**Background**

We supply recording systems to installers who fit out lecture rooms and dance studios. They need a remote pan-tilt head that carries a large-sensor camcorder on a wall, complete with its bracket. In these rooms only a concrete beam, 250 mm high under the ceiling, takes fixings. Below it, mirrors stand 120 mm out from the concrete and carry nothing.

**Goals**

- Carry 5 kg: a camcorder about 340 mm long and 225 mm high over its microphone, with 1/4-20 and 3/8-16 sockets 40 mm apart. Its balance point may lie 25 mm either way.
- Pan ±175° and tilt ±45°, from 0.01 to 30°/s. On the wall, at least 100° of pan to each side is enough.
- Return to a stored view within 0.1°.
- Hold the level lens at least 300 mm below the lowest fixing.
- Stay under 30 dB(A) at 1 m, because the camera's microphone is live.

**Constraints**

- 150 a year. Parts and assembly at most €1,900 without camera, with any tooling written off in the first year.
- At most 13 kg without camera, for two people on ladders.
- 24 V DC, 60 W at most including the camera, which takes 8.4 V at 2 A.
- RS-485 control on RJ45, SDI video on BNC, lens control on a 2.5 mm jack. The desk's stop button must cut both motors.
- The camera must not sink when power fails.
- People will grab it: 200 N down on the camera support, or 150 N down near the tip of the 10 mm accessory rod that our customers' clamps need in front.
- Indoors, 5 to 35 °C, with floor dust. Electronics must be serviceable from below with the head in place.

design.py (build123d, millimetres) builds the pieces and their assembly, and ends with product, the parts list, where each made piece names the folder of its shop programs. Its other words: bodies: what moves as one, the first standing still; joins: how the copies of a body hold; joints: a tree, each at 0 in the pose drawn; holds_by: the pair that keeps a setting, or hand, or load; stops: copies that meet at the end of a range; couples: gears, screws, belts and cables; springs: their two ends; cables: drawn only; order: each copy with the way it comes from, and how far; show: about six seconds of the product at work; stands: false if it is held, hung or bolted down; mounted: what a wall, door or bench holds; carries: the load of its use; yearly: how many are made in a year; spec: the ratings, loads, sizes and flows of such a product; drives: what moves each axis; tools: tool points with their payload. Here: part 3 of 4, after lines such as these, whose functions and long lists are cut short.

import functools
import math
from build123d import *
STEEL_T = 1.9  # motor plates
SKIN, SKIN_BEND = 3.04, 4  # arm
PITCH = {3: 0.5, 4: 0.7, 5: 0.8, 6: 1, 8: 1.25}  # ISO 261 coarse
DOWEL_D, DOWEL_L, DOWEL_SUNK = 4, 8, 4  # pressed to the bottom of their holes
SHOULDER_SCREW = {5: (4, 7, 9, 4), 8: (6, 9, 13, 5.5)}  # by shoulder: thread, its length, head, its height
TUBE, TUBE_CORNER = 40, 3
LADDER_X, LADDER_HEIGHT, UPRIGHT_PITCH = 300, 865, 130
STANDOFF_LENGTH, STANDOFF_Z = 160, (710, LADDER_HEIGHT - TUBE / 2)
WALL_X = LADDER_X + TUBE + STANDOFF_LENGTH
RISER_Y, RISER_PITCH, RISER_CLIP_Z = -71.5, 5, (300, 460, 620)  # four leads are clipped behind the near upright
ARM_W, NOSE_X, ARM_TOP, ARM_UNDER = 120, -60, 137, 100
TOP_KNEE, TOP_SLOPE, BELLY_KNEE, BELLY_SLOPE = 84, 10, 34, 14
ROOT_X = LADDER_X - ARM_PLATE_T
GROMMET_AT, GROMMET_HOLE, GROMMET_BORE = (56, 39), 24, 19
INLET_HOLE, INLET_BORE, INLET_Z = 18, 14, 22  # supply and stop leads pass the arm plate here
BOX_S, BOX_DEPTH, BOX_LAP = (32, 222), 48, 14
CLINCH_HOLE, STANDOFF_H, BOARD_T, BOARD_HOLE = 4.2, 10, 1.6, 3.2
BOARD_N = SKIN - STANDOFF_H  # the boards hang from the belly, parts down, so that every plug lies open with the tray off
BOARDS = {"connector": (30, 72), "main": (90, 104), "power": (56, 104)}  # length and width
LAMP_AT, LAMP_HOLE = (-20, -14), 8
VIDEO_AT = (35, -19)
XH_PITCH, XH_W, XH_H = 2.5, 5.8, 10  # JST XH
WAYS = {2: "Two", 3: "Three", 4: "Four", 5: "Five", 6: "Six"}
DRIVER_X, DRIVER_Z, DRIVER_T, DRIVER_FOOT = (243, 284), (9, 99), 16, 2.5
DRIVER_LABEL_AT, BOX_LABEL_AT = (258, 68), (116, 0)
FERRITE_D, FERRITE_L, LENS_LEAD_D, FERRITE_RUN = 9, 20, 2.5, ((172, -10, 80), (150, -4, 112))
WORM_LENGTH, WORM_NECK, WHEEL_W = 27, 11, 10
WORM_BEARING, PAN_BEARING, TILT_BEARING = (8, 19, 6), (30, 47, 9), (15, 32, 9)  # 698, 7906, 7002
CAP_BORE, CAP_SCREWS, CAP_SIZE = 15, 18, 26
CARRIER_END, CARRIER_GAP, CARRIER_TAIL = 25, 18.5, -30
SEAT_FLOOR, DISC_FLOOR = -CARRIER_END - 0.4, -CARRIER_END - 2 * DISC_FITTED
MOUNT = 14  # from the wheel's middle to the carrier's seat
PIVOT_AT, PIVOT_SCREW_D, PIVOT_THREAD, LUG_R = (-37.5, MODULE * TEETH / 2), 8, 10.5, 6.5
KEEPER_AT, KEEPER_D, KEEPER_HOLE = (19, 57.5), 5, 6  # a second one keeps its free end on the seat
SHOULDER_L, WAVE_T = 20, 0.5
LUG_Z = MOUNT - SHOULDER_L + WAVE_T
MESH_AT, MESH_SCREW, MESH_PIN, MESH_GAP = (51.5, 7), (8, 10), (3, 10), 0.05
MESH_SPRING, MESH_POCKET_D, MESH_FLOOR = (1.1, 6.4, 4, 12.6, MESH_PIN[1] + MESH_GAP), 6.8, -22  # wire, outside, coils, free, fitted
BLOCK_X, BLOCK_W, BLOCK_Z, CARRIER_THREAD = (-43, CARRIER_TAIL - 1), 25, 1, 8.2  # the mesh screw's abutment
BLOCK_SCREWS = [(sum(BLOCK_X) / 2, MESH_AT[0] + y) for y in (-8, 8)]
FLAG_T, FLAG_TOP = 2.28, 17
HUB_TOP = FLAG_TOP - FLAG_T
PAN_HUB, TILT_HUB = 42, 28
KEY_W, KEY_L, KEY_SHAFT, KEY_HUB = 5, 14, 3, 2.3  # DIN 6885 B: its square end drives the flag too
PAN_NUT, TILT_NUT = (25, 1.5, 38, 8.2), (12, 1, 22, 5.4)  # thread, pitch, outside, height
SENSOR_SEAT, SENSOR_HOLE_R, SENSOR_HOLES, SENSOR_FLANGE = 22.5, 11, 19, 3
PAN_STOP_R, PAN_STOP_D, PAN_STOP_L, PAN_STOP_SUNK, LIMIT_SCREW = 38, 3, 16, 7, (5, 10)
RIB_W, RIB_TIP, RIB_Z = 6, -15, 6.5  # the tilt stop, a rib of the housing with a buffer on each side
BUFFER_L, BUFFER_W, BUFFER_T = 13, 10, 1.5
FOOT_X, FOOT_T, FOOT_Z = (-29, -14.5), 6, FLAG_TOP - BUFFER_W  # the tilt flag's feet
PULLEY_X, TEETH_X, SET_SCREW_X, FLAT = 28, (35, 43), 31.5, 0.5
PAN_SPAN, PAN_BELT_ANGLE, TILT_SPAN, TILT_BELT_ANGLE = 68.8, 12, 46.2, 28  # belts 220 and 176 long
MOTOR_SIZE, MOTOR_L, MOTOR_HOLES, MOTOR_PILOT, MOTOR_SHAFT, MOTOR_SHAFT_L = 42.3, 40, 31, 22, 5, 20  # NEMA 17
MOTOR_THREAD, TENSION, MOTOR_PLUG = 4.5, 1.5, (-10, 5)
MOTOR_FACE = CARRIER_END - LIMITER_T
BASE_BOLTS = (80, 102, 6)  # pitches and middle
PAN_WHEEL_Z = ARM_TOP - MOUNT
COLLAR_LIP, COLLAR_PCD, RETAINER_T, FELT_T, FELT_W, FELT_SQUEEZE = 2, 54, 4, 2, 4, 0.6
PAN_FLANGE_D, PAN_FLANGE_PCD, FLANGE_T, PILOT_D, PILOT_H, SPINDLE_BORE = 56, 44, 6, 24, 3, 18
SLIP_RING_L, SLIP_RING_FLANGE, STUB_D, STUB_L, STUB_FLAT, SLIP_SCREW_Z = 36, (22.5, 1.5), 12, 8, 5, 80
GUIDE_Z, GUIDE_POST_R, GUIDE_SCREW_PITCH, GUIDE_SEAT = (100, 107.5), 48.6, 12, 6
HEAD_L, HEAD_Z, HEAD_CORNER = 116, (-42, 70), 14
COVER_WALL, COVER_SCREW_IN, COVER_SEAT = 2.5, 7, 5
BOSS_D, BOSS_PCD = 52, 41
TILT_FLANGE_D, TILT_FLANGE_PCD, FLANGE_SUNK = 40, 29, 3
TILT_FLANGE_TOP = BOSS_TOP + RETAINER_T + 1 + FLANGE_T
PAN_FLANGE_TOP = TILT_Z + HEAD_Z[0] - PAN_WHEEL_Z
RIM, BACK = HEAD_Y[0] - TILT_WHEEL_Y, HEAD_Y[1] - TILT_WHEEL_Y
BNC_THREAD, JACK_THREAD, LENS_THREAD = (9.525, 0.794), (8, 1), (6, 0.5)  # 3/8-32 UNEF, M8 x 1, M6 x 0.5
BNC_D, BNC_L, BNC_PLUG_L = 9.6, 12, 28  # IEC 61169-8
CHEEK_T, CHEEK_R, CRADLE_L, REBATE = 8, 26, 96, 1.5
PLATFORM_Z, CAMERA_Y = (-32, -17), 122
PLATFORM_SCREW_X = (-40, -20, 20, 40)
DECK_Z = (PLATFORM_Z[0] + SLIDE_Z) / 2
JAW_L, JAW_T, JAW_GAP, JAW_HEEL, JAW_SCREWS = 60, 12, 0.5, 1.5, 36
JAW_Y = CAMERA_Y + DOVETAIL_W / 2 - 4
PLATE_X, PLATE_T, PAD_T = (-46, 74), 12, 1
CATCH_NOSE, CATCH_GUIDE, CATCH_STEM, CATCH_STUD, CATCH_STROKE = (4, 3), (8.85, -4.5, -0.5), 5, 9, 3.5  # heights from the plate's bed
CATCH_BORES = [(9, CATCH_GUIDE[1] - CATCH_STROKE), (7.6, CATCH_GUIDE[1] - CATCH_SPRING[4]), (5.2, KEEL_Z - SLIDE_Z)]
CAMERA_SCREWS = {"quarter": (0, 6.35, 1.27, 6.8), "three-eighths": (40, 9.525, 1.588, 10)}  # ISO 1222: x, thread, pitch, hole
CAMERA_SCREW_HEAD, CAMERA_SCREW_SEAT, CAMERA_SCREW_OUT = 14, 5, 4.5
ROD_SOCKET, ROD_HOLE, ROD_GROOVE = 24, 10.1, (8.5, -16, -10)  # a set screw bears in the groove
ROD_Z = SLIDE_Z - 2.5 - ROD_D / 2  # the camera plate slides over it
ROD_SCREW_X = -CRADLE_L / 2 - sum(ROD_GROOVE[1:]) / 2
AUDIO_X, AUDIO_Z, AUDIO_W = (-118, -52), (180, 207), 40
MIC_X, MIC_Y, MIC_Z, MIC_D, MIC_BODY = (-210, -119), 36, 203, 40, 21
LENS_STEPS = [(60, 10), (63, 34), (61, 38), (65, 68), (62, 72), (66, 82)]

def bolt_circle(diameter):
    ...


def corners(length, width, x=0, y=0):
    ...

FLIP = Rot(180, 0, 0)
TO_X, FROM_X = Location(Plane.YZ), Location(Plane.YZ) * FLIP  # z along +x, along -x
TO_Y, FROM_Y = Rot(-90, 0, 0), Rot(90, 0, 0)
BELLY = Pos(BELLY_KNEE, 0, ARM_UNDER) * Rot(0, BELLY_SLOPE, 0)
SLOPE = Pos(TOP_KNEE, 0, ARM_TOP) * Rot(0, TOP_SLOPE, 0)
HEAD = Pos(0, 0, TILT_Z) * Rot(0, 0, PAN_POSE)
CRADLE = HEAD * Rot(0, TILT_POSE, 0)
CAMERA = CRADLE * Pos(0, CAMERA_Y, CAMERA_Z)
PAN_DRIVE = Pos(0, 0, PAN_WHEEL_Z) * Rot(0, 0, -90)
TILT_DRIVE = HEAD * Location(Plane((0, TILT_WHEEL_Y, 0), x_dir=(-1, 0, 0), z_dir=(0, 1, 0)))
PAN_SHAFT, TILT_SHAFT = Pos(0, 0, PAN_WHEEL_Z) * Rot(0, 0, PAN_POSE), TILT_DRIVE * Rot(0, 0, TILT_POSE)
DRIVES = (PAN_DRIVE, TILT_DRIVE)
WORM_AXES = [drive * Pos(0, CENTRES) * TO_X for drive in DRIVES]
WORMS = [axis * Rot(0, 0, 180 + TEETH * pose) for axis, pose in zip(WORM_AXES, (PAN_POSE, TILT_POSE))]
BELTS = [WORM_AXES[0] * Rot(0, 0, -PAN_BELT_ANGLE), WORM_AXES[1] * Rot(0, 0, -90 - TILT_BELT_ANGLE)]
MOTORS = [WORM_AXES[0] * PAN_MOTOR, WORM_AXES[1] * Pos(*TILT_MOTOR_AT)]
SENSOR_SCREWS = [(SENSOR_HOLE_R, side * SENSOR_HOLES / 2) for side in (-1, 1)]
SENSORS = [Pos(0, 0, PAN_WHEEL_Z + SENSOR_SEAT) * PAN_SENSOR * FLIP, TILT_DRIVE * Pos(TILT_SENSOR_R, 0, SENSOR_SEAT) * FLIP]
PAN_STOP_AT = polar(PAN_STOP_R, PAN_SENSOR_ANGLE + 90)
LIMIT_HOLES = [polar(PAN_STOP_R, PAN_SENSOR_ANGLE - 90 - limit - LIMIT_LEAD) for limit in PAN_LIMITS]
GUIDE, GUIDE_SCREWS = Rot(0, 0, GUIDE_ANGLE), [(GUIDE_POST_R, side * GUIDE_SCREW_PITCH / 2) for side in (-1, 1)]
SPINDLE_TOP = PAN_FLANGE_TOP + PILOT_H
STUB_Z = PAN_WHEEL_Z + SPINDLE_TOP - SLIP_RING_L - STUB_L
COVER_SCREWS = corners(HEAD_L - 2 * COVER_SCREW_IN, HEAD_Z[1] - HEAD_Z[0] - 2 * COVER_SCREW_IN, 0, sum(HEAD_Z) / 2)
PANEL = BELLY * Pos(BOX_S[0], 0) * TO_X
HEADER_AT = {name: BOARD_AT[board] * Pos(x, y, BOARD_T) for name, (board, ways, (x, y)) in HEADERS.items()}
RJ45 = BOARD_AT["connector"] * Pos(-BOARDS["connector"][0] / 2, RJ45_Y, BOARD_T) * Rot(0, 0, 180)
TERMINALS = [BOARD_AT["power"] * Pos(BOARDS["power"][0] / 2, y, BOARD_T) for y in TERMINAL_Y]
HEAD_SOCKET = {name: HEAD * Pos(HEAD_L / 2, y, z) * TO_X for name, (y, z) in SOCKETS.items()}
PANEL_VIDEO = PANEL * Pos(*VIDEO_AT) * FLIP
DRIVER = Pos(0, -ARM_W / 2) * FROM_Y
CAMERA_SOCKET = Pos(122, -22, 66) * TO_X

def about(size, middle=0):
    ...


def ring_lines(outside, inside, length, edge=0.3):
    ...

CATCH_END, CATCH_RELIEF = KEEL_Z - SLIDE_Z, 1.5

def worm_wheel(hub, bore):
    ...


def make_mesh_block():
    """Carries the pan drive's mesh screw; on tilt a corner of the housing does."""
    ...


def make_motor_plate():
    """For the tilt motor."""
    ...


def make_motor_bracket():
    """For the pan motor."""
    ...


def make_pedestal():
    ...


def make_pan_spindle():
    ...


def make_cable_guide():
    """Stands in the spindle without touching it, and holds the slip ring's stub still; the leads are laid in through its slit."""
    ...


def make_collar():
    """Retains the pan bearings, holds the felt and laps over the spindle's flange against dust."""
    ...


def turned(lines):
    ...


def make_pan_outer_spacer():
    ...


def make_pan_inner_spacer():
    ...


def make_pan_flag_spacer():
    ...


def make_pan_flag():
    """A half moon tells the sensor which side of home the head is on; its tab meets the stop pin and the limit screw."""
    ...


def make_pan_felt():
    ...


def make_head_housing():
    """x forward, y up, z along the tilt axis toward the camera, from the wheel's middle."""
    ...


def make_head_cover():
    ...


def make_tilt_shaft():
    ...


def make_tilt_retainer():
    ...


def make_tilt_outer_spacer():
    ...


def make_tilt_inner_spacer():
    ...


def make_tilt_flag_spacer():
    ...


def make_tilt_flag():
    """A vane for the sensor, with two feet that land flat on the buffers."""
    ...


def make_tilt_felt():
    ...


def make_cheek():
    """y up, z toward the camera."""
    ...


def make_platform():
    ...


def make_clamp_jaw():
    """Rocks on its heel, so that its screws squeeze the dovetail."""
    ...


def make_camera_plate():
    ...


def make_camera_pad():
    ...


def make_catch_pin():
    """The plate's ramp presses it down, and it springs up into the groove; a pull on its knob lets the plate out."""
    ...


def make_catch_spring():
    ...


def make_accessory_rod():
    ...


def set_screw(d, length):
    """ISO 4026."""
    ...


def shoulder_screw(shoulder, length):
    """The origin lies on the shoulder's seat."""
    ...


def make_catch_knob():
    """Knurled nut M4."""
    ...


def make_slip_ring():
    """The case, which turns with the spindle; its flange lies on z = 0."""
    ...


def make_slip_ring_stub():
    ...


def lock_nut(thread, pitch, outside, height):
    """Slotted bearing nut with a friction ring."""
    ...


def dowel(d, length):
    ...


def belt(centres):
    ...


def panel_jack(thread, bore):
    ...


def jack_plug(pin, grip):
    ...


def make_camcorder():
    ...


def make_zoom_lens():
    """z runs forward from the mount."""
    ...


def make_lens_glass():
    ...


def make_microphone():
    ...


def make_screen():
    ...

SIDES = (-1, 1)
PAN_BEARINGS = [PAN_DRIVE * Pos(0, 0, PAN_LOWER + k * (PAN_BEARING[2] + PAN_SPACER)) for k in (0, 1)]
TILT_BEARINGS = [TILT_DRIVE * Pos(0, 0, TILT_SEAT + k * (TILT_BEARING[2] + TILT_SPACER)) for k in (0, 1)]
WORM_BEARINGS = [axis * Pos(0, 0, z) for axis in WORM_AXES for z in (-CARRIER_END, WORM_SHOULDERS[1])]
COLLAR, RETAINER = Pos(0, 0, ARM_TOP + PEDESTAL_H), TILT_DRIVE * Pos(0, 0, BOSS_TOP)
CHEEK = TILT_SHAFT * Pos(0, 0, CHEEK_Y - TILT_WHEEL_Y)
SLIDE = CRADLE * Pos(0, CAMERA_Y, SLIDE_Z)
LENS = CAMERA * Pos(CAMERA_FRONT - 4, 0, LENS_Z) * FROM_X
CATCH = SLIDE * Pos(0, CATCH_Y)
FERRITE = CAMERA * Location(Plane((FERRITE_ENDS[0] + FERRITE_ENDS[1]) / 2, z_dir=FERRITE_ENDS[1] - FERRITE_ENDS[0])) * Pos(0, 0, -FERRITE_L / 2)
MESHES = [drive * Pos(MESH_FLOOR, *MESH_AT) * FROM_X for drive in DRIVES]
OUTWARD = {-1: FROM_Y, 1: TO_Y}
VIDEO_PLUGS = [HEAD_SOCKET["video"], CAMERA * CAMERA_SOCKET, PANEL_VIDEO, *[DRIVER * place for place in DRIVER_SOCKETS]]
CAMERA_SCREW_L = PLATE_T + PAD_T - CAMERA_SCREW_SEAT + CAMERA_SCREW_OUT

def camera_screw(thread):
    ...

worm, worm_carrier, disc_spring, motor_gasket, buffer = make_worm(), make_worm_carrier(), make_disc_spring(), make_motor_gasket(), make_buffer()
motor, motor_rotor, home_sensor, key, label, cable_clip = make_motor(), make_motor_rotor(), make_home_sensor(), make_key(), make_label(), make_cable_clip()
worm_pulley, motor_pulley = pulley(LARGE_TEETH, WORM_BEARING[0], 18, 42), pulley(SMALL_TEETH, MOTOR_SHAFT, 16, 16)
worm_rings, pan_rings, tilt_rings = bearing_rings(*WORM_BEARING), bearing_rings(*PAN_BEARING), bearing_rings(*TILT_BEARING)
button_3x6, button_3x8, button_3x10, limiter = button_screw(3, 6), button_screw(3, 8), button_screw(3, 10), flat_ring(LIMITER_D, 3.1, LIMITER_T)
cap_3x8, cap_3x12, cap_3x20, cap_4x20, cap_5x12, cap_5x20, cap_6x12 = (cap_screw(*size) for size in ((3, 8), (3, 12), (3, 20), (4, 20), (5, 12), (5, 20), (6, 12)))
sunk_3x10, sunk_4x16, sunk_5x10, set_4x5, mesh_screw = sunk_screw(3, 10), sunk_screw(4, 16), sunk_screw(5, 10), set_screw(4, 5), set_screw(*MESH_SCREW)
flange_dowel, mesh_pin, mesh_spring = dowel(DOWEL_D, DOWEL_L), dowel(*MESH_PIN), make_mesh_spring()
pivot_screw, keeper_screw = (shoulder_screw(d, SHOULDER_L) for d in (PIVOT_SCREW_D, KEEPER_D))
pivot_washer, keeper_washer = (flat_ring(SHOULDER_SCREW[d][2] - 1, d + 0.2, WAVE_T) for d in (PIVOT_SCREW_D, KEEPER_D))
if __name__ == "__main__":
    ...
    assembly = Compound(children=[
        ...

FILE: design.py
        BELLY * Pos(*BOX_LABEL_AT, -BOX_DEPTH) * FLIP * label,  # Label-2
        *[drive * worm_carrier for drive in DRIVES],  # Worm carrier
        *[drive * Pos(*PIVOT_AT, MOUNT) * FLIP * pivot_screw for drive in DRIVES],  # Pivot screw
        *[drive * Pos(*PIVOT_AT, LUG_Z) * FLIP * pivot_washer for drive in DRIVES],  # Pivot washer
        *[drive * Pos(*KEEPER_AT, MOUNT) * FLIP * keeper_screw for drive in DRIVES],  # Carrier screw
        *[drive * Pos(*KEEPER_AT, LUG_Z) * FLIP * keeper_washer for drive in DRIVES],  # Carrier washer
        PAN_DRIVE * make_mesh_block(),  # Mesh block-1
        *[PAN_DRIVE * Pos(x, y, BLOCK_Z) * FLIP * cap_4x20 for x, y in BLOCK_SCREWS],  # Block screw
        *[place * mesh_spring for place in MESHES],  # Mesh spring
        *[place * mesh_pin for place in MESHES],  # Mesh pin
        *[place * Pos(0, 0, MESH_SPRING[4] + MESH_SCREW[1]) * mesh_screw for place in MESHES],  # Mesh screw
        *[place * worm for place in WORMS],  # Worm
        *[place * worm_rings[0] for place in WORM_BEARINGS],  # Worm bearing inner
        *[place * worm_rings[1] for place in WORM_BEARINGS],  # Worm bearing outer
        *[axis * place * disc_spring for axis in WORM_AXES for place in (Pos(0, 0, DISC_FLOOR), Pos(0, 0, -CARRIER_END) * FLIP)],  # Disc spring
        WORM_AXES[0] * Pos(0, 0, CARRIER_END) * make_motor_bracket(),  # Motor bracket-1
        WORM_AXES[1] * Pos(0, 0, CARRIER_END) * make_motor_plate(),  # Motor plate-1
        *[axis * Pos(x, y, CARRIER_END + STEEL_T) * button_3x8 for axis in WORM_AXES for x, y in corners(CAP_SCREWS, CAP_SCREWS)],  # Cap screw
        *[place * worm_pulley for place in WORMS],  # Worm pulley
        *[place * motor_pulley for place in MOTORS],  # Motor pulley
        *[place * Pos(WORM_BEARING[0] / 2 - FLAT + 5, 0, SET_SCREW_X) * TO_X * set_4x5 for place in WORMS],  # Pulley screw
        *[place * Pos(MOTOR_SHAFT / 2 - FLAT + 5, 0, SET_SCREW_X) * TO_X * set_4x5 for place in MOTORS],  # Pulley screw
        BELTS[0] * belt(PAN_SPAN),  # Pan belt-1
        BELTS[1] * belt(TILT_SPAN),  # Tilt belt-1
        *[place * Pos(0, 0, MOTOR_FACE) * motor for place in MOTORS],  # Motor
        *[place * Pos(0, 0, MOTOR_FACE) * motor_rotor for place in MOTORS],  # Motor rotor
        *[place * Pos(0, 0, MOTOR_FACE) * motor_gasket for place in MOTORS],  # Motor gasket
        *[place * Pos(x, y, MOTOR_FACE) * limiter for place in MOTORS for x, y in corners(MOTOR_HOLES, MOTOR_HOLES)],  # Gasket ring
        *[place * Pos(x, y, CARRIER_END + STEEL_T) * button_3x6 for place in MOTORS for x, y in corners(MOTOR_HOLES, MOTOR_HOLES)],  # Motor screw
        Pos(0, 0, ARM_TOP) * make_pedestal(),  # Pedestal-1
        *[Pos(x, y, ARM_TOP - SKIN) * FLIP * cap_6x12 for x, y in corners(*BASE_BOLTS)],  # Pedestal screw
        Pos(*PAN_STOP_AT, PAN_WHEEL_Z + SENSOR_SEAT + PAN_STOP_SUNK - PAN_STOP_L) * dowel(PAN_STOP_D, PAN_STOP_L),  # Pan stop pin-1
        Pos(*LIMIT_HOLES[0], PAN_WHEEL_Z + SENSOR_SEAT) * FLIP * shoulder_screw(*LIMIT_SCREW),  # Limit screw-1
        *[place * pan_rings[0] for place in PAN_BEARINGS],  # Pan bearing inner
        *[place * pan_rings[1] for place in PAN_BEARINGS],  # Pan bearing outer
        PAN_BEARINGS[0] * Pos(0, 0, PAN_BEARING[2]) * make_pan_outer_spacer(),  # Pan outer spacer-1
        PAN_BEARINGS[0] * Pos(0, 0, PAN_BEARING[2]) * make_pan_inner_spacer(),  # Pan inner spacer-1
        COLLAR * make_collar(),  # Collar-1
        COLLAR * Pos(0, 0, RETAINER_T - FELT_T) * make_pan_felt(),  # Pan felt-1
        *[COLLAR * Pos(x, y, RETAINER_T) * button_3x10 for x, y in bolt_circle(COLLAR_PCD)],  # Collar screw
        PAN_SHAFT * make_pan_spindle(),  # Pan spindle-1
        *[PAN_SHAFT * Pos(x, y, PAN_FLANGE_TOP - FLANGE_T) * FLIP * cap_5x12 for x, y in bolt_circle(PAN_FLANGE_PCD)],  # Spindle screw
        PAN_SHAFT * Pos(0, -PAN_FLANGE_PCD / 2, PAN_FLANGE_TOP - DOWEL_SUNK) * flange_dowel,  # Flange dowel-1
        PAN_SHAFT * Pos(0, 0, SPINDLE_TOP) * make_slip_ring(),  # Slip ring-1
        GUIDE * Pos(0, 0, STUB_Z) * make_slip_ring_stub(),  # Slip ring stub-1
        PAN_SHAFT * Pos(SPINDLE_BORE / 2 - FLAT + 8, 0, SLIP_SCREW_Z) * TO_X * set_screw(4, 8),  # Slip ring screw-1
        GUIDE * make_cable_guide(),  # Cable guide-1
        *[GUIDE * Pos(x, y, ARM_TOP - GUIDE_SEAT) * FLIP * cap_3x12 for x, y in GUIDE_SCREWS],  # Guide screw
        PAN_SHAFT * Pos(0, 0, FLAG_TOP) * make_pan_flag_spacer(),  # Pan flag spacer-1
        PAN_SHAFT * Pos(0, 0, HUB_TOP) * make_pan_flag(),  # Pan flag-1
        PAN_SHAFT * Pos(PAN_BEARING[0] / 2 - KEY_SHAFT, 0) * key,  # Key-1
        PAN_SHAFT * worm_wheel(PAN_HUB, PAN_BEARING[0]),  # Pan wheel-1
        PAN_SHAFT * Pos(0, 0, -WHEEL_W / 2) * FLIP * lock_nut(*PAN_NUT),  # Pan lock nut-1
        *[place * home_sensor for place in SENSORS],  # Home sensor
        *[place * Pos(x, y, SENSOR_FLANGE) * cap_3x8 for place in SENSORS for x, y in SENSOR_SCREWS],  # Sensor screw
        TILT_DRIVE * make_head_housing(),  # Head housing-1
        TILT_DRIVE * Pos(0, 0, RIM) * make_head_cover(),  # Head cover-1
        *[TILT_DRIVE * Pos(x, y, RIM - COVER_SEAT) * FLIP * cap_3x12 for x, y in COVER_SCREWS],  # Cover screw
        HEAD_SOCKET["power"] * panel_jack(JACK_THREAD[0], 5.5),  # Power jack-1
        HEAD_SOCKET["power"] * jack_plug(5.5, 9),  # Power plug-1
        HEAD_SOCKET["lens"] * panel_jack(LENS_THREAD[0], 2.5),  # Remote jack-1
        HEAD_SOCKET["lens"] * jack_plug(2.5, 7),  # Remote plug-1
        *[TILT_DRIVE * Pos(sum(FOOT_X) / 2, side * RIB_W / 2, FOOT_Z + BUFFER_W / 2) * OUTWARD[side] * buffer for side in SIDES],  # Buffer
        *[place * tilt_rings[0] for place in TILT_BEARINGS],  # Tilt bearing inner
        *[place * tilt_rings[1] for place in TILT_BEARINGS],  # Tilt bearing outer
        TILT_BEARINGS[0] * Pos(0, 0, TILT_BEARING[2]) * make_tilt_outer_spacer(),  # Tilt outer spacer-1
        TILT_BEARINGS[0] * Pos(0, 0, TILT_BEARING[2]) * make_tilt_inner_spacer(),  # Tilt inner spacer-1
        RETAINER * make_tilt_retainer(),  # Tilt retainer-1
        RETAINER * Pos(0, 0, RETAINER_T - FELT_T) * make_tilt_felt(),  # Tilt felt-1
        *[RETAINER * Pos(x, y, RETAINER_T) * sunk_3x10 for x, y in bolt_circle(BOSS_PCD)],  # Retainer screw
        TILT_SHAFT * make_tilt_shaft(),  # Tilt shaft-1
        TILT_SHAFT * Pos(0, TILT_FLANGE_PCD / 2, TILT_FLANGE_TOP - DOWEL_SUNK) * flange_dowel,  # Flange dowel-2
        TILT_SHAFT * Pos(0, 0, FLAG_TOP) * make_tilt_flag_spacer(),  # Tilt flag spacer-1
        TILT_SHAFT * Pos(0, 0, HUB_TOP) * make_tilt_flag(),  # Tilt flag-1
        TILT_SHAFT * Pos(TILT_BEARING[0] / 2 - KEY_SHAFT, 0) * key,  # Key-2
        TILT_SHAFT * worm_wheel(TILT_HUB, TILT_BEARING[0]),  # Tilt wheel-1
        TILT_SHAFT * Pos(0, 0, -WHEEL_W / 2) * FLIP * lock_nut(*TILT_NUT),  # Tilt lock nut-1
        CHEEK * make_cheek(),  # Cheek-1
        *[CHEEK * Pos(x, y, CHEEK_T) * sunk_5x10 for x, y in bolt_circle(TILT_FLANGE_PCD)],  # Cheek screw
        CRADLE * make_platform(),  # Platform-1
        *[CHEEK * Pos(x, sum(PLATFORM_Z) / 2) * FLIP * sunk_4x16 for x in PLATFORM_SCREW_X],  # Platform screw
        CRADLE * Pos(-CRADLE_L / 2, CAMERA_Y, ROD_Z) * FROM_X * make_accessory_rod(),  # Accessory rod-1
        CRADLE * Pos(ROD_SCREW_X, CAMERA_Y + ROD_GROOVE[0] / 2 + 16, ROD_Z) * TO_Y * set_screw(5, 16),  # Rod screw-1
        CRADLE * Pos(0, JAW_Y) * make_clamp_jaw(),  # Clamp jaw-1
        *[CRADLE * Pos(x, JAW_Y + JAW_T, DECK_Z) * TO_Y * cap_5x20 for x in about(JAW_SCREWS)],  # Jaw screw
        CATCH * make_catch_pin(),  # Catch pin-1
        CATCH * Pos(0, 0, CATCH_BORES[1][1]) * make_catch_spring(),  # Catch spring-1
        CATCH * Pos(0, 0, CATCH_END) * FLIP * make_catch_knob(),  # Catch knob-1
        SLIDE * make_camera_plate(),  # Camera plate-1
        SLIDE * Pos(0, 0, PLATE_T) * make_camera_pad(),  # Camera pad-1
        SLIDE * Pos(CAMERA_SCREWS["quarter"][0], 0, CAMERA_SCREW_SEAT) * FLIP * camera_screw(CAMERA_SCREWS["quarter"][1]),  # Small camera screw-1
        SLIDE * Pos(CAMERA_SCREWS["three-eighths"][0], 0, CAMERA_SCREW_SEAT) * FLIP * camera_screw(CAMERA_SCREWS["three-eighths"][1]),  # Large camera screw-1
        CAMERA * make_camcorder(),  # Camcorder-1
        LENS * make_zoom_lens(),  # Zoom lens-1
        LENS * Pos(0, 0, LENS_STEPS[-1][1] + 2) * make_lens_glass(),  # Lens glass-1
        CAMERA * Pos(MIC_X[1], MIC_Y, MIC_Z) * TO_X * make_microphone(),  # Microphone-1
        CAMERA * make_screen(),  # Screen-1
        FERRITE * turned(ring_lines(FERRITE_D, LENS_LEAD_D, FERRITE_L, edge=1)),  # Ferrite-1
    ])


# ---- The product
def at(frame, *point):
    return list((frame * Pos(*point)).position)


def way(frame, *direction):
    return list((frame * Pos(*direction)).position - frame.position)


def copies(name, first, last=None):
    """Copies 1 to first, or first to last."""
    return [f"{name}-{k}" for k in (range(first, last + 1) if last else range(1, first + 1))]

def bought(what, finish, material, grams, **more):
    return {"bought": what, "finish": finish, "material": material, "grams": grams, **more}


def thread(d, pitch, start, end, male=False):
    return {"male": male, "d": d, "pitch": pitch, "from": list(start), "to": list(end)}


def put(names, frame, direction, travel):
    return {"put": [names] if isinstance(names, str) else names, "from": way(frame, *direction), "travel": travel}


def bearing(name, k):
    return [f"{name} bearing inner-{k}", f"{name} bearing outer-{k}"]


WORLD = Pos()
PX, NX, PY, NY, PZ, NZ = (1, 0, 0), (-1, 0, 0), (0, 1, 0), (0, -1, 0), (0, 0, 1), (0, 0, -1)
PALE, BLACK, ANODISED = "#d4d6d4 paint", "#26272b paint", "black anodised"
STEPPER = "NEMA 17 stepper motor 24 V 1.2 A 0.4 Nm 1.8 deg"
CAMCORDER = "large-sensor camcorder 8.4 V 12 W with zoom lens, microphone and screen"
SLIP_RING = "capsule slip ring 18 x 36, 12 ways of 2 A and one 75 ohm 3G-SDI coax, with leads"
PAN_PAIR = "angular contact ball bearing 7906 AC-2RZ 30 x 47 x 9, matched back to back, light preload"
TILT_PAIR = "angular contact ball bearing 7002 AC-2RZ 15 x 32 x 9, matched back to back, light preload"
WORM_WHEEL = "stock throated worm wheel, module 1, 60 teeth, CuSn12, with keyway, bore"
MATERIALS = [
    ("mild steel S235", PALE, ["Upright", "Rung", "Stand off", "Wall plate"]),
    ("mild steel S235", "zinc steel", ["Crush sleeve"]),
    ("aluminium 5052-H32", BLACK, ["Arm plate", "Arm side", "Arm top", "Arm belly", "Motor hatch", "Nose cover", "Box tray", "Connector panel"]),
    ("aluminium 6061-T6", BLACK, ["Pedestal", "Head housing"]),
    ("aluminium 6061-T6", ANODISED, ["Collar", "Tilt retainer", "Cheek", "Platform", "Clamp jaw", "Camera plate", "Tilt flag"]),
    ("aluminium 6061-T6", "grey anodised", ["Worm carrier"]),
    ("aluminium 6061-T6", "aluminium", ["Mesh block"]),
    ("steel C45", "blackened steel", ["Pan spindle", "Tilt shaft", "Accessory rod"]),
    ("steel C45", "steel", [f"{axis} {kind} spacer" for axis in ("Pan", "Tilt") for kind in ("outer", "inner", "flag")]),
    ("free-cutting steel 11SMnPb30", "blackened steel", ["Catch pin"]),
    ("spring steel", "steel", ["Mesh spring", "Catch spring"]),
    ("steel DC01", "zinc steel", ["Motor plate", "Motor bracket"]),
    ("structural steel S355", "zinc steel", ["Pan flag"]),
    ("PA12", BLACK, ["Head cover"]),
    ("PA12", "white plastic", ["Cable guide"]),
    ("rubber NBR", "black rubber", ["Motor gasket", "Buffer", "Camera pad"]),
    ("felt", "grey felt", ["Pan felt", "Tilt felt"]),
    ("FR4", "green plastic", ["Connector board", "Main board", "Power board"]),
]
PIECES = {name: {"folder": name.lower().replace(" ", "_"), "material": material, "finish": finish} for material, finish, names in MATERIALS for name in names}
PIECES["Catch pin"]["threads"] = [thread(4, PITCH[4], (0, 0, CATCH_END - CATCH_RELIEF), (0, 0, CATCH_END - CATCH_STUD), True)]
PIECES |= {name: {"bought": size} for size, names in {
    "ISO4017 M8x60": ["Arm bolt"], "ISO7089 M8": ["Arm washer"], "ISO7040 M8": ["Arm nut"], "CLINCH M3": ["Clinch nut", "Bracket nut"], "STANDOFF M3x10": ["Board post"],
    "ISO7380 M3x6": ["Side screw", "Panel screw", "Hatch screw", "Board screw", "Motor screw"], "ISO7380 M3x8": ["Cap screw", "Bracket screw"], "ISO7380 M3x10": ["Collar screw"],
    "ISO4762 M3x8": ["Sensor screw"], "ISO4762 M3x12": ["Cover screw", "Guide screw"], "ISO4762 M3x20": ["Driver screw"], "ISO4762 M4x20": ["Block screw"],
    "ISO4762 M5x12": ["Spindle screw"], "ISO4762 M5x20": ["Jaw screw"], "ISO4762 M6x12": ["Pedestal screw"],
    "ISO10642 M3x10": ["Retainer screw"], "ISO10642 M4x16": ["Platform screw"], "ISO10642 M5x10": ["Cheek screw"], "ISO4026 M4x5": ["Pulley screw"], "ISO4026 M8x10": ["Mesh screw"],
    "ISO2338 3x10": ["Mesh pin"], "ISO2338 4x8": ["Flange dowel"], "ISO4026 M4x8": ["Slip ring screw"], "ISO4026 M5x16": ["Rod screw"], "DIN466 M4": ["Catch knob"],
    "BEARING 698": ["Worm bearing inner", "Worm bearing outer"], "JACK 5.5x2.1": ["Power jack"],
}.items() for name in names}
for name in ("Side screw", "Panel screw", "Cover screw", "Driver screw", "Hatch screw", "Catch knob", "Jaw screw", "Platform screw", "Cheek screw"):
    PIECES[name]["finish"] = "blackened steel"
PIECES |= {
    "Wall anchor": bought("concrete screw anchor 8 x 65, thread 10.3, flanged hexagon head", "zinc steel", "steel", 32),
    "Pan bearing inner": bought(PAN_PAIR, "steel", "steel", 17),
    "Pan bearing outer": bought(PAN_PAIR, "steel", "steel", 31),
    "Tilt bearing inner": bought(TILT_PAIR, "steel", "steel", 10),
    "Tilt bearing outer": bought(TILT_PAIR, "steel", "steel", 21),
    "Worm": bought("stock worm shaft, module 1, one start, pitch diameter 16, hardened, thread ground, journals 8", "steel", "steel", 60),
    "Pan wheel": bought(f"{WORM_WHEEL} 30", "bronze", "phosphor bronze", 248),
    "Tilt wheel": bought(f"{WORM_WHEEL} 15", "bronze", "phosphor bronze", 274),
    "Disc spring": bought("disc spring DIN 2093 C 18 x 9.2 x 0.45, free height 1.05, 214 N at 0.6", "blackened steel", "spring steel", 0.7),
    "Pivot washer": bought("wave washer 8.2 x 12, free height 1.5, 15 N at 0.5", "steel", "spring steel", 0.1),
    "Carrier washer": bought("wave washer 5.2 x 8, free height 1.1, 15 N at 0.5", "steel", "spring steel", 0.05),
    **{name: bought(f"shoulder screw {d} x {length}, M{size}, 12.9", "blackened steel", "steel", grams, threads=[thread(size, PITCH[size], (0, 0, 0), (0, 0, -stud), True)])
       for name, d, length, grams in (("Pivot screw", PIVOT_SCREW_D, SHOULDER_L, 15), ("Carrier screw", KEEPER_D, SHOULDER_L, 5.5), ("Limit screw", *LIMIT_SCREW, 4))
       for size, stud in [SHOULDER_SCREW[d][:2]]},
    "Slip ring": bought(SLIP_RING, "black anodised", "aluminium", 16),
    "Slip ring stub": bought(SLIP_RING, "black plastic", "PBT", 7),
    "Ferrite": bought("moulded-on ferrite sleeve 9 x 20 of the lens lead", "black plastic", "PVC", 3),
    "Key": bought("parallel key DIN 6885 B 5 x 5 x 14", "steel", "steel", 2.7),
    "Gasket ring": bought("shim washer DIN 988 3 x 6 x 1", "steel", "steel", 0.17),
    "Pan stop pin": bought("hardened dowel pin ISO 8734 3 x 16", "steel", "steel", 0.9),
    "Pan lock nut": bought("self-locking bearing nut M25 x 1.5", "steel", "steel", 36, threads=[thread(*PAN_NUT[:2], (0, 0, 0), (0, 0, PAN_NUT[3]))]),
    "Tilt lock nut": bought("self-locking bearing nut M12 x 1", "steel", "steel", 9, threads=[thread(*TILT_NUT[:2], (0, 0, 0), (0, 0, TILT_NUT[3]))]),
    "Motor": bought(STEPPER, "blackened steel", "steel", 270, threads=[thread(3, PITCH[3], (x, y, 0), (x, y, -MOTOR_THREAD)) for x, y in corners(MOTOR_HOLES, MOTOR_HOLES)]),
    "Motor rotor": bought(STEPPER, "steel", "steel", 10),
    "Worm pulley": bought("flanged timing pulley 2GT 60 teeth, bore 8", "aluminium", "aluminium", 30, threads=[thread(4, PITCH[4], (9, 0, SET_SCREW_X), (3.5, 0, SET_SCREW_X))]),
    "Motor pulley": bought("flanged timing pulley 2GT 20 teeth, bore 5", "aluminium", "aluminium", 6, threads=[thread(4, PITCH[4], (8, 0, SET_SCREW_X), (2, 0, SET_SCREW_X))]),
    "Pan belt": bought("timing belt 220-2GT-6", "black rubber", "rubber", 1.8),
    "Tilt belt": bought("timing belt 176-2GT-6", "black rubber", "rubber", 1.5),
    "Home sensor": bought("slotted optical sensor 5 V 15 mA, 5 mm slot, with lead", "black plastic", "PBT", 2),
    "Grommet": bought("rubber grommet for a 24 hole", "black rubber", "rubber", 2),
    "Inlet grommet": bought("rubber grommet for an 18 hole", "black rubber", "rubber", 1.5),
    "Cable clip": bought("self-adhesive flat cable clip", "white plastic", "PA6", 1),
    "Lamp": bought("red LED panel lamp 8 mm 2 V 10 mA, press-in", "#ff2030 plastic", "PC", 1),
    "Label": bought("self-adhesive polyester label", "white plastic", "PET", 0.3),
    "Video socket": bought("BNC panel socket 75 ohm, plug-in MCX at the back", "chrome", "brass", 8, threads=[thread(*BNC_THREAD, (0, 0, 0), (0, 0, -7), True)]),
    "Video nut": bought("panel nut 3/8-32 UNEF", "chrome", "brass", 1.5, threads=[thread(*BNC_THREAD, (0, 0, 0), (0, 0, 2.4))]),
    "Video plug": bought("BNC cable plug 75 ohm", "blackened steel", "brass", 10),
    "Power plug": bought("DC plug 5.5 x 2.1", "black plastic", "PVC", 4),
    "Remote jack": bought("2.5 mm panel jack socket", "chrome", "brass", 2, threads=[thread(*LENS_THREAD, (0, 0, 0), (0, 0, -8), True)]),
    "Remote plug": bought("2.5 mm jack plug", "black plastic", "PVC", 2),
    "Control socket": bought("RJ45 board socket", "black plastic", "PBT", 3),
    "Control plug": bought("RJ45 plug with boot", "black plastic", "PC", 3),
    "Terminal socket": bought("pluggable terminal header 3.81 mm 2-way 8 A, coded", "green plastic", "PA6", 1),
    "Terminal plug": bought("pluggable screw terminal plug 3.81 mm 2-way 8 A, coded", "green plastic", "PA6", 2),
    **{f"{word} way connector": bought(f"JST XH {ways}-way header with its keyed plug, 3 A", "white plastic", "PA6", 0.2 * ways) for ways, word in WAYS.items()},
    "Line driver": bought("SDI video line driver 24 V 1.5 W", "#121214 paint", "aluminium", 90),
    "Small camera screw": bought("camera screw 1/4-20 UNC", "steel", "steel", 7, threads=[thread(*CAMERA_SCREWS["quarter"][1:3], (0, 0, 0), (0, 0, -CAMERA_SCREW_L), True)]),
    "Large camera screw": bought("camera screw 3/8-16 UNC", "steel", "steel", 11, threads=[thread(*CAMERA_SCREWS["three-eighths"][1:3], (0, 0, 0), (0, 0, -CAMERA_SCREW_L), True)]),
    "Camcorder": bought(CAMCORDER, "#1c1c1f plastic", "PC", 1750, threads=[thread(d, pitch, (x, 0, 0), (x, 0, 8)) for x, d, pitch, _ in CAMERA_SCREWS.values()]),
    "Zoom lens": bought(CAMCORDER, "#101012 plastic", "PC", 460),
    "Lens glass": bought(CAMCORDER, "#1a2a44 plastic", "glass", 20),
    "Microphone": bought(CAMCORDER, "black rubber", "PC", 120),
    "Screen": bought(CAMCORDER, "#1c1c1f plastic", "PC", 110),
}


def on(body, frame, *points):
    return [(body, Vector(at(frame, *point))) for point in points]


def lead(d, finish, *runs, hanging=False):
    """A cable round the corners of its runs: bent at 3.2 diameters, or as widely as they allow where it hangs free."""
    stations = [station for run in runs for station in run]
    legs = [b[1] - a[1] for a, b in zip(stations, stations[1:])]
    through = [(*stations[0], legs[0])]
    for k, ((body, corner), before, after) in enumerate(zip(stations[1:], legs, legs[1:])):
        room = min(before.length / (2 if k else 1), after.length / (2 if k < len(legs) - 2 else 1))
        reach = room if hanging else min(room, max(3.2 * d * math.tan(math.radians(before.get_angle(after)) / 2), 3))
        through += [(body, corner - before.normalized() * reach, before), (body, corner + after.normalized() * reach, after)]
    through.append((*stations[-1], legs[-1]))
    through = [a for a, b in zip(through, through[1:]) if (a[1] - b[1]).length > 0.5] + through[-1:]
    return {"d": d, "finish": finish, "through": [[body, list(point), list(leg.normalized())] for body, point, leg in through]}


def from_header(name, y=0, drop=13):
    return on("base", HEADER_AT[name], (0, y, XH_H), (0, y, XH_H + drop))


def harness(lane):
    """One lead of the bundle from the slip ring's stub, down the cable guide, under the worm and through the grommet."""
    (s, y), z = (GROMMET_AT[0], GROMMET_AT[1] + 2), sum(GUIDE_Z) / 2
    over = (z - ARM_UNDER + s * math.sin(math.radians(BELLY_SLOPE))) / math.cos(math.radians(BELLY_SLOPE))
    middle = [Vector(point) for point in ((0, 0, STUB_Z), (0, 0, z), (y, y, z), at(BELLY, s, y, over), at(BELLY, s, y, 0))]
    legs, points = [(b - a).normalized() for a, b in zip(middle, middle[1:])], [Vector(at(GUIDE, *lane, STUB_Z))]
    for corner, before, after in zip(middle[1:], legs, legs[1:]):
        points.append(points[-1] + before * ((corner - points[-1]).dot(before + after) / before.dot(before + after)))
    return [("base", point) for point in points]


def down_to(run, n):
    """A run that ends over the grommet, led on through it."""
    s, y, _ = at(BELLY.inverse(), *run[-1][1])
    return [*run, *on("base", BELLY, (s, y, n))]


def to_header(run, name, drop):
    return [*down_to(run, BOARD_N - BOARD_T - XH_H - drop), *from_header(name, drop=drop)[::-1]]


def from_slip_ring(lane, reach):
    top = HEAD_Z[0] + PILOT_H + SLIP_RING_FLANGE[1]
    return on("head", HEAD, (lane, -3, top), (lane, -3, top + 12), (lane, -reach, top + 12))


def up_the_bracket(lane, start):
    """Behind the near upright and under its stand-off to the wall."""
    x, y, z = LADDER_X + TUBE + 4.1, RISER_Y + (lane - 1.5) * RISER_PITCH, STANDOFF_Z[0] - TUBE / 2 - 10
    return on("base", WORLD, (x, y, start), (x, y, start + 60), (x, y, z - 50), (x, y, z), (x + 50, y, z), (WALL_X, y, z))


# Rails: 24 V DC from the site's supply, 2.5 A at most, by the supply lead (2 x 0.75 mm2) to power board J1, slow fuse 2.5 A in a holder.
#   Motor rail: 24 V, 1 A, out of power board J2, through the stop lead to the desk's stop button (normally closed) and back. Open, it cuts both drivers.
#   5 V, 0.5 A: regulator on the main board, for processor, RS-485, memory, sensors and lamp.   8.4 V, 2 A: converter on the power board, fast fuse 2 A in a holder, for the camera.
# Pan motor: driver U2, whose shunts limit it to 0.3 A a phase; main board J2, four cores of 0.25 mm2.   Tilt motor: U3, 0.6 A; J3, the same cores, by four ways of the slip ring (2 A each).
# Pan sensor: main board J4.   Tilt sensor: J5, by three ways.   No brakes, encoders or fans.
# Control: RS-485 by the RJ45 lead to the connector board, and by the six-way link to the main board.   Lamp: connector board J4.
# Camera power (power board J4), lens control (connector board J3) and video take four of its other five ways and its coax to the head's sockets, and loop from there to the camera.
# Video leaves by the panel's BNC and the line driver, which takes fused 24 V from power board J5.
BLACK_LEAD, GREY_LEAD, COAX = "black rubber", "grey plastic", "#a8502c plastic"
MOTOR_LEAD = MOTOR_FACE - MOTOR_L - MOTOR_PLUG[1]
CABLES = [
    lead(3.6, GREY_LEAD, from_header("power out"), from_header("power in")[::-1]),
    lead(3, GREY_LEAD, from_header("panel link"), from_header("link")[::-1]),
    *[lead(1.2, f"{colour} plastic", from_header("lamp", y, 8 - y), on("base", PANEL * Pos(*LAMP_AT), (-y, y - 12.5, 12), (-y, 0, 12), (-y, 0, 7))) for colour, y in zip(("red", "black"), about(XH_PITCH))],
    lead(3.6, BLACK_LEAD, to_header(on("base", MOTORS[0], (MOTOR_PLUG[0], 0, MOTOR_LEAD), (MOTOR_PLUG[0], 0, MOTOR_LEAD - 12)), "pan motor", 17)),
    lead(2.2, GREY_LEAD, to_header([*on("base", SENSORS[0], (12, 0, 13.4), (12, 0, 42)), *harness((0, -4))[2:]], "pan sensor", 24)),
    lead(2.2, GREY_LEAD, to_header(harness((1.2, -1.8)), "tilt sensor", 9)),
    lead(3.6, BLACK_LEAD, to_header(harness((0, 2.3)), "tilt motor", 21)),
    lead(2.6, COAX, down_to(harness((2.5, 0.3)), VIDEO_AT[1]), on("base", PANEL_VIDEO, (0, 0, -11))),
    lead(2.6, BLACK_LEAD, to_header(harness((-2.5, 0.3)), "camera", 24)),
    lead(2, GREY_LEAD, to_header(harness((-1.2, -1.8)), "lens", 13)),
    lead(2.2, GREY_LEAD, from_slip_ring(-5.8, 36), on("head", HEAD, (-35, -36, -22)), on("head", SENSORS[1], (12, 0, 34), (12, 0, 13.4))),
    lead(3.6, BLACK_LEAD, from_slip_ring(-2.7, 46), on("head", HEAD, (36, -46, -24)), on("head", MOTORS[1], (MOTOR_PLUG[0], 0, MOTOR_LEAD - 15), (MOTOR_PLUG[0], 0, MOTOR_LEAD))),
    lead(2.6, COAX, from_slip_ring(0.6, 41), on("head", HEAD, (34, -41, -27)), on("head", HEAD_SOCKET["video"], (0, 0, -22), (0, 0, -11))),
    lead(2.6, BLACK_LEAD, from_slip_ring(3.4, 38), on("head", HEAD, (26, -38, -22)), on("head", HEAD_SOCKET["power"], (0, 0, -26), (0, 0, -13))),
    lead(2, GREY_LEAD, from_slip_ring(5.9, 35), on("head", HEAD, (20, -35, -14)), on("head", HEAD_SOCKET["lens"], (0, 0, -32), (0, 0, -13))),
    lead(6, BLACK_LEAD, on("head", HEAD_SOCKET["video"], (0, 0, BNC_PLUG_L), (0, 0, 58)), on("head", HEAD, (150, 25, -42), (215, 40, -28)),
         on("camera", CAMERA, (208, -35, 14)), on("camera", CAMERA * CAMERA_SOCKET, (0, 0, 46), (0, 0, BNC_PLUG_L)), hanging=True),
    lead(LENS_LEAD_D, BLACK_LEAD, on("head", HEAD_SOCKET["lens"], (0, 0, 24), (0, 0, 40)), on("head", HEAD, (124, 22, -8)),
         on("camera", CAMERA, (178, -25, 6), *FERRITE_RUN, (127, -4, 112)), hanging=True),
    lead(2.8, BLACK_LEAD, on("head", HEAD_SOCKET["power"], (0, 0, 24), (0, 0, 50)), on("head", HEAD, (162, 8, -45), (146, 35, -76), (95, 70, -52)),
         on("camera", CAMERA, (106, -14, -22), (106, -14, 4)), hanging=True),
    lead(3, BLACK_LEAD, on("camera", CAMERA, (AUDIO_X[0], 8, 188), (-142, 8, 184), (-154, 24, 128), (-140, 54, 128), (-126, 46, 162), (-78, 32, 134), (-30, 26, 125)), hanging=True),
    lead(4, COAX, on("base", PANEL_VIDEO, (0, 0, BNC_PLUG_L), (0, 0, 50)), on("base", WORLD, (10, 74, 92), (80, 74, 128), (104, 60, 166), (96, -45, 156), (185, -66, 146)),
         on("base", VIDEO_PLUGS[3], (0, 0, 44), (0, 0, BNC_PLUG_L)), hanging=True),
    lead(4, COAX, on("base", VIDEO_PLUGS[4], (0, 0, BNC_PLUG_L), (0, 0, 44)), on("base", WORLD, (284, -30, 146), (352, -30, 146)), up_the_bracket(1, 190), hanging=True),
    lead(4.5, BLACK_LEAD, on("base", RJ45, (16, 0, 6.1), (36, 0, 6.1)), on("base", WORLD, (30, -76, 80), (102, -76, 130), (150, -78, 160), (230, -86, 169), (310, -94, 171), (352, -94, 180)),
         up_the_bracket(0, 230), hanging=True),
    lead(5, BLACK_LEAD, on("base", TERMINALS[0], (10, 0, 5), (21, 0, 5)), on("base", WORLD, (ROOT_X - 16, 3, INLET_Z), (360, 3, INLET_Z), (360, -32, 110)), up_the_bracket(3, 200), hanging=True),
    lead(4, BLACK_LEAD, on("base", TERMINALS[1], (10, 0, 5), (21, 0, 5)), on("base", WORLD, (ROOT_X - 16, -3, INLET_Z), (362, -3, INLET_Z), (362, -40, 110)), up_the_bracket(2, 200), hanging=True),
    lead(2, BLACK_LEAD, on("base", TERMINALS[2], (10, 0, 5), (24, 0, 5)), on("base", DRIVER, (266, 16, -16), (266, 16, DRIVER_FOOT)), hanging=True),
]


def worm_unit(k, axis, plate):
    """The groups of drive 1 (pan) or 2 (tilt): carrier, worm, bearings, motor and belt are one unit, built and tensioned on the bench."""
    worm, motor = WORM_AXES[k - 1], MOTORS[k - 1]
    return [
        {"group": f"{axis} worm", "steps": [{"put": [f"Worm-{k}"]}, put(bearing("Worm", 2 * k - 1), worm, NZ, 15), put(bearing("Worm", 2 * k), worm, PZ, 30)]},
        {"group": f"{axis} motor", "steps": [
            {"put": [f"Motor-{k}", f"Motor rotor-{k}"]}, put(f"Motor gasket-{k}", motor, PZ, 30), put(copies("Gasket ring", 4 * k - 3, 4 * k), motor, PZ, 30)]},
        {"group": f"{axis} pulleys", "steps": [{"put": [f"Worm pulley-{k}", f"Motor pulley-{k}"]}, {"put": [f"{axis.title()} belt-1"], "in_place": "wound"}]},
        {"group": f"{axis} worm unit", "steps": [
            {"put": [f"Worm carrier-{k}"]}, *[put(name, worm, PZ, 60) for name in copies("Disc spring", 2 * k - 1, 2 * k)], put(f"@{axis} worm", worm, PZ, 60),
            put(plate, worm, PZ, 25), put(copies("Cap screw", 4 * k - 3, 4 * k), worm, PZ, 30),
            put(f"@{axis} motor", motor, NZ, 100), put(copies("Motor screw", 4 * k - 3, 4 * k), motor, PZ, 30),
            put(f"@{axis} pulleys", worm, PZ, 25), put(f"Pulley screw-{k}", WORMS[k - 1], PX, 30), put(f"Pulley screw-{k + 2}", motor, PX, 25)]}]


def into_mesh(k, axis):
    """The worm passes the wheel's rim and moves into its throat; then come the two shoulder screws."""
    drive = DRIVES[k - 1]
    return [{"put": [f"@{axis} worm unit"], "path": [way(drive, 0, 3, 0), way(drive, 0, 0, -70)]},
            put([f"Pivot washer-{k}", f"Carrier washer-{k}"], drive, NZ, 90), put([f"Pivot screw-{k}", f"Carrier screw-{k}"], drive, NZ, 90)]


def sprung(k):
    return [put(f"Mesh {part}-{k}", DRIVES[k - 1], NX, 45) for part in ("spring", "pin", "screw")]


# The leads are plugged in before the nose cover, tray and head cover go on; worms and pivots are greased, and all screws in the drives and cradle take thread lock.
# Each belt is laid round its two pulleys, and the three slide on to the shafts together.
ORDER = [
    {"group": "bracket", "steps": [
        {"put": ["Upright-1"]}, put(copies("Stand off", 2), WORLD, PX, 20), put(copies("Rung", 4), WORLD, PY, 20), put("Upright-2", WORLD, PY, 20),
        put(copies("Stand off", 3, 4), WORLD, PY, 60), put(copies("Wall plate", 2), WORLD, PX, 20)]},
    {"group": "belly", "steps": [{"put": ["Arm belly-1"]}, put([*copies("Bracket nut", 2), *copies("Board post", 12)], BELLY, PZ, 15)]},
    {"group": "arm", "steps": [
        {"put": ["Arm side-1"]}, put("Arm top-1", WORLD, PY, 20), put("@belly", BELLY, NZ, 60), put("Arm side-2", WORLD, PY, 20), put("Arm plate-1", WORLD, PX, 20)]},
    *worm_unit(1, "pan", "Motor bracket-1"), *worm_unit(2, "tilt", "Motor plate-1"),
    {"group": "spindle", "steps": [
        {"put": ["Pan spindle-1"]}, put("Flange dowel-1", WORLD, PZ, 10), put(["Slip ring-1", "Slip ring stub-1"], WORLD, PZ, 50), put("Slip ring screw-1", PAN_SHAFT, PX, 25)]},
    {"group": "head", "steps": [
        {"put": ["Head housing-1"]}, put(copies("Buffer", 2), TILT_DRIVE, NZ, 70),
        put(bearing("Tilt", 1), TILT_DRIVE, PZ, 40), put("Tilt outer spacer-1", TILT_DRIVE, PZ, 40), put("Tilt inner spacer-1", TILT_DRIVE, PZ, 40), put(bearing("Tilt", 2), TILT_DRIVE, PZ, 20),
        put("Tilt retainer-1", TILT_DRIVE, PZ, 15), put(copies("Retainer screw", 4), TILT_DRIVE, PZ, 20), put("Tilt felt-1", TILT_DRIVE, PZ, 10),
        put("Tilt shaft-1", TILT_DRIVE, PZ, 80), put("Flange dowel-2", TILT_DRIVE, PZ, 15), put("Tilt flag spacer-1", TILT_DRIVE, NZ, 70),
        {"put": ["Key-2"], "path": [way(TILT_SHAFT, 5, 0, 0), way(TILT_SHAFT, 0, 0, -70)]}, put("Tilt flag-1", TILT_DRIVE, NZ, 70),
        {"put": ["Home sensor-2"], "path": [way(TILT_DRIVE, 8, 0, 0), way(TILT_DRIVE, 0, 0, -70)]}, put(copies("Sensor screw", 3, 4), TILT_DRIVE, NZ, 70),
        put(["Video socket-2", "Power jack-1", "Remote jack-1"], HEAD, PX, 25),
        put("Tilt wheel-1", TILT_DRIVE, NZ, 70), put("Tilt lock nut-1", TILT_DRIVE, NZ, 50),
        *into_mesh(2, "tilt"), *sprung(2), put("@spindle", WORLD, NZ, 20), put(copies("Spindle screw", 4), WORLD, NZ, 120)]},
    {"group": "pan unit", "steps": [
        {"put": ["Pedestal-1"]}, put("Pan stop pin-1", WORLD, NZ, 25),
        put(bearing("Pan", 1), WORLD, PZ, 55), put("Pan outer spacer-1", WORLD, PZ, 50), put("Pan inner spacer-1", WORLD, PZ, 50), put(bearing("Pan", 2), WORLD, PZ, 20),
        put("Collar-1", WORLD, PZ, 15), put(copies("Collar screw", 4), WORLD, PZ, 30), put("Pan felt-1", WORLD, PZ, 25), put("@head", WORLD, PZ, 120),
        put("Pan flag spacer-1", WORLD, NZ, 50), {"put": ["Key-1"], "path": [way(PAN_SHAFT, 5, 0, 0), [0, 0, -40]]}, put("Pan flag-1", WORLD, NZ, 40),
        put("Home sensor-1", WORLD, NZ, 45), put(copies("Sensor screw", 2), WORLD, NZ, 50), put("Pan wheel-1", WORLD, NZ, 40), put("Pan lock nut-1", WORLD, NZ, 20),
        *into_mesh(1, "pan"), put("Mesh block-1", WORLD, NZ, 40), put(copies("Block screw", 2), WORLD, NZ, 50), *sprung(1),
        put("Cable guide-1", WORLD, NZ, 90), put([*copies("Guide screw", 2), "Limit screw-1"], WORLD, NZ, 60)]},
    {"group": "panel", "steps": [
        {"put": ["Connector panel-1"]}, put(copies("Clinch nut", 2), WORLD, PY, 10), put(copies("Clinch nut", 3, 4), WORLD, NY, 10),
        put(["Lamp-1", "Video socket-1"], PANEL, NZ, 20), put("Video nut-1", PANEL, PZ, 25)]},
    {"group": "connector board", "steps": [
        {"put": ["Connector board-1"]}, put(["Control socket-1", "Six way connector-2", *copies("Two way connector", 2, 3)], BELLY, NZ, 10)]},
    {"group": "main board", "steps": [
        {"put": ["Main board-1"]}, put([*copies("Four way connector", 2), *copies("Three way connector", 2), "Five way connector-1", "Six way connector-1"], BELLY, NZ, 10)]},
    {"group": "power board", "steps": [
        {"put": ["Power board-1"]}, put([*copies("Terminal socket", 3), "Five way connector-2", "Two way connector-1"], BELLY, NZ, 10)]},
    {"group": "cradle", "steps": [
        {"put": ["Platform-1"]}, put("Cheek-1", CRADLE, NY, 15), put(copies("Platform screw", 4), CRADLE, NY, 25), put("Accessory rod-1", CRADLE, NX, 30), put("Rod screw-1", CRADLE, PY, 25),
        put("Catch spring-1", CRADLE, PZ, 25), put("Catch pin-1", CRADLE, PZ, 35), put("Catch knob-1", CRADLE, NZ, 15), put("Clamp jaw-1", CRADLE, PY, 20), put(copies("Jaw screw", 2), CRADLE, PY, 30)]},
    {"group": "camera", "steps": [
        {"put": ["Camcorder-1", "Zoom lens-1", "Lens glass-1", "Microphone-1", "Screen-1"]}, put("Camera pad-1", CRADLE, NZ, 15), put("Camera plate-1", CRADLE, NZ, 15),
        put(["Small camera screw-1", "Large camera screw-1"], CRADLE, NZ, 25)]},
    {"put": ["@bracket"]}, put(copies("Wall anchor", 4), WORLD, NX, 70), put(copies("Crush sleeve", 4), WORLD, PX, 50), put("@arm", WORLD, NX, 30),
    put(copies("Arm washer", 4), WORLD, NX, 10), {"put": copies("Arm bolt", 2), "path": [[-62, 0, 0], [0, 0, -40]]}, {"put": copies("Arm bolt", 3, 4), "path": [[-62, 0, 0], [0, 0, 60]]},
    put(copies("Arm washer", 5, 8), WORLD, PX, 20), put(copies("Arm nut", 4), WORLD, PX, 20),
    put("Grommet-1", BELLY, NZ, 20), put("Inlet grommet-1", WORLD, PX, 60),
    *[put(f"@{name} board", BELLY, NZ, 30) for name in BOARDS], put(copies("Board screw", 12), BELLY, NZ, 30),
    {"put": ["@panel"], "path": [way(BELLY, -12, 0, 0), way(BELLY, 0, 0, -30)]}, put(copies("Bracket screw", 2), BELLY, NZ, 60),
    put("@pan unit", WORLD, PZ, 70), put(copies("Pedestal screw", 4), WORLD, NZ, 60), put("Motor hatch-1", WORLD, PZ, 20), put(copies("Hatch screw", 4), SLOPE, PZ, 15),
    put("Nose cover-1", WORLD, NX, 120), put("Box tray-1", BELLY, NZ, 70), put("Label-2", BELLY, NZ, 10),
    put([*copies("Side screw", 5), *copies("Panel screw", 2)], WORLD, NY, 15), put([*copies("Side screw", 6, 10), *copies("Panel screw", 3, 4)], WORLD, PY, 15),
    put("Line driver-1", WORLD, NY, 30), put(copies("Driver screw", 2), WORLD, NY, 30), put("Label-1", WORLD, NY, 15),
    put("Head cover-1", HEAD, NY, 45), put(copies("Cover screw", 4), HEAD, NY, 50),
    put("@cradle", HEAD, PY, 20), put(copies("Cheek screw", 4), HEAD, PY, 100),
    {**put("@camera", CRADLE, NX, 260), "aside": {name: way(CRADLE, 0, 0, -CATCH_STROKE) for name in ("Catch pin-1", "Catch knob-1")}}, put("Ferrite-1", CRADLE, PX, 20),
    put(["Video plug-1", "Power plug-1", "Remote plug-1"], HEAD, PX, 20), put("Video plug-2", CRADLE, PX, 20), put(["Video plug-3", "Control plug-1"], BELLY, NX, 20),
    put(copies("Video plug", 4, 5), WORLD, PZ, 20), put(copies("Terminal plug", 3), BELLY, PX, 15), put(copies("Cable clip", 3), WORLD, PX, 15),
]

WELDS = [  # TIG fillets and seams, in jigs
    *[(f"Rung-{k}", f"Upright-{i}") for k in (1, 2) for i in (1, 2)],
    *[(f"Stand off-{k}", other) for k in (1, 2, 3, 4) for other in (f"Upright-{(k + 1) // 2}", f"Rung-{4 - k % 2}", f"Wall plate-{2 - k % 2}")],
    *[(f"Arm side-{k}", other) for k in (1, 2) for other in ("Arm top-1", "Arm belly-1", "Arm plate-1")],
    ("Arm top-1", "Arm plate-1"), ("Arm belly-1", "Arm plate-1")]
PRESSED = [
    *[(name, "Arm belly-1") for name in (*copies("Board post", 12), *copies("Bracket nut", 2))], *[(name, "Connector panel-1") for name in (*copies("Clinch nut", 4), "Lamp-1")],
    ("Pan stop pin-1", "Pedestal-1"), ("Flange dowel-1", "Pan spindle-1"), ("Flange dowel-2", "Tilt shaft-1"),
    *[(f"Worm bearing inner-{k}", f"Worm-{(k + 1) // 2}") for k in (1, 2, 3, 4)],
    *[(f"Tilt bearing inner-{k}", "Tilt shaft-1") for k in (1, 2)],
    # BNC plugs lock by a bayonet, jack plugs by contact springs, terminal plugs by a latch; the microphone lies in a screw clamp
    *zip(copies("Video plug", 5), ("Video socket-2", "Camcorder-1", "Video socket-1", "Line driver-1", "Line driver-1")),
    ("Microphone-1", "Camcorder-1"), ("Power plug-1", "Power jack-1"), ("Remote plug-1", "Remote jack-1"), *zip(copies("Terminal plug", 3), copies("Terminal socket", 3))]
SOLDERED = [
    *[(name, "Connector board-1") for name in ("Control socket-1", "Six way connector-2", *copies("Two way connector", 2, 3))],
    *[(name, "Main board-1") for name in (*copies("Four way connector", 2), *copies("Three way connector", 2), "Five way connector-1", "Six way connector-1")],
    *[(name, "Power board-1") for name in (*copies("Terminal socket", 3), "Five way connector-2", "Two way connector-1")]]
GLUED = [("Label-1", "Line driver-1"), ("Label-2", "Box tray-1"), ("Buffer-1", "Head housing-1"), ("Buffer-2", "Head housing-1"),
         ("Pan felt-1", "Collar-1"), ("Tilt felt-1", "Tilt retainer-1"), ("Camera pad-1", "Camera plate-1"), *[(name, "Upright-1") for name in copies("Cable clip", 3)]]
SNAPPED = [("Control plug-1", "Control socket-1"), ("Grommet-1", "Arm belly-1"), ("Inlet grommet-1", "Arm plate-1")]

product = {
    "name": "Remote pan-tilt camcorder head on a wall drop bracket",
    "yearly": 150,
    "pieces": PIECES,
    "bodies": {
        "base": [],
        "head": [
            "Head housing-1", "Head cover-1", *copies("Cover screw", 4), "Pan spindle-1", *copies("Spindle screw", 4), "Flange dowel-1", *copies("Pan bearing inner", 2),
            "Pan inner spacer-1", "Pan flag spacer-1", "Pan flag-1", "Key-1", "Pan wheel-1", "Pan lock nut-1", "Slip ring-1", "Slip ring screw-1",
            *copies("Tilt bearing outer", 2), "Tilt outer spacer-1", "Tilt retainer-1", "Tilt felt-1", *copies("Retainer screw", 4), *copies("Buffer", 2),
            "Home sensor-2", *copies("Sensor screw", 3, 4), "Worm carrier-2", "Pivot screw-2", "Pivot washer-2", "Carrier screw-2", "Carrier washer-2",
            "Mesh spring-2", "Mesh pin-2", "Mesh screw-2", *copies("Worm bearing outer", 3, 4), *copies("Disc spring", 3, 4),
            "Motor plate-1", *copies("Cap screw", 5, 8), "Motor-2", "Motor gasket-2", *copies("Gasket ring", 5, 8), *copies("Motor screw", 5, 8), "Tilt belt-1",
            "Video socket-2", "Video plug-1", "Power jack-1", "Power plug-1", "Remote jack-1", "Remote plug-1"],
        "cradle": [
            "Tilt shaft-1", *copies("Tilt bearing inner", 2), "Tilt inner spacer-1", "Tilt flag spacer-1", "Tilt flag-1", "Key-2", "Tilt wheel-1", "Tilt lock nut-1", "Flange dowel-2",
            "Cheek-1", *copies("Cheek screw", 4), "Platform-1", *copies("Platform screw", 4), "Accessory rod-1", "Clamp jaw-1", *copies("Jaw screw", 2), "Rod screw-1", "Catch spring-1"],
        "catch": ["Catch pin-1", "Catch knob-1"],
        "camera": ["Camera plate-1", "Camera pad-1", "Small camera screw-1", "Large camera screw-1", "Camcorder-1", "Zoom lens-1", "Lens glass-1", "Microphone-1", "Screen-1", "Video plug-2", "Ferrite-1"],
        **{f"{axis} worm": [f"Worm-{k}", *copies("Worm bearing inner", 2 * k - 1, 2 * k), f"Worm pulley-{k}", f"Pulley screw-{k}"] for k, axis in ((1, "pan"), (2, "tilt"))},
        **{f"{axis} rotor": [f"Motor rotor-{k}", f"Motor pulley-{k}", f"Pulley screw-{k + 2}"] for k, axis in ((1, "pan"), (2, "tilt"))},
    },
    "joins": [[a, b, how] for how, pairs in (("weld", WELDS), ("press", PRESSED), ("solder", SOLDERED), ("glue", GLUED), ("snap", SNAPPED)) for a, b in pairs],
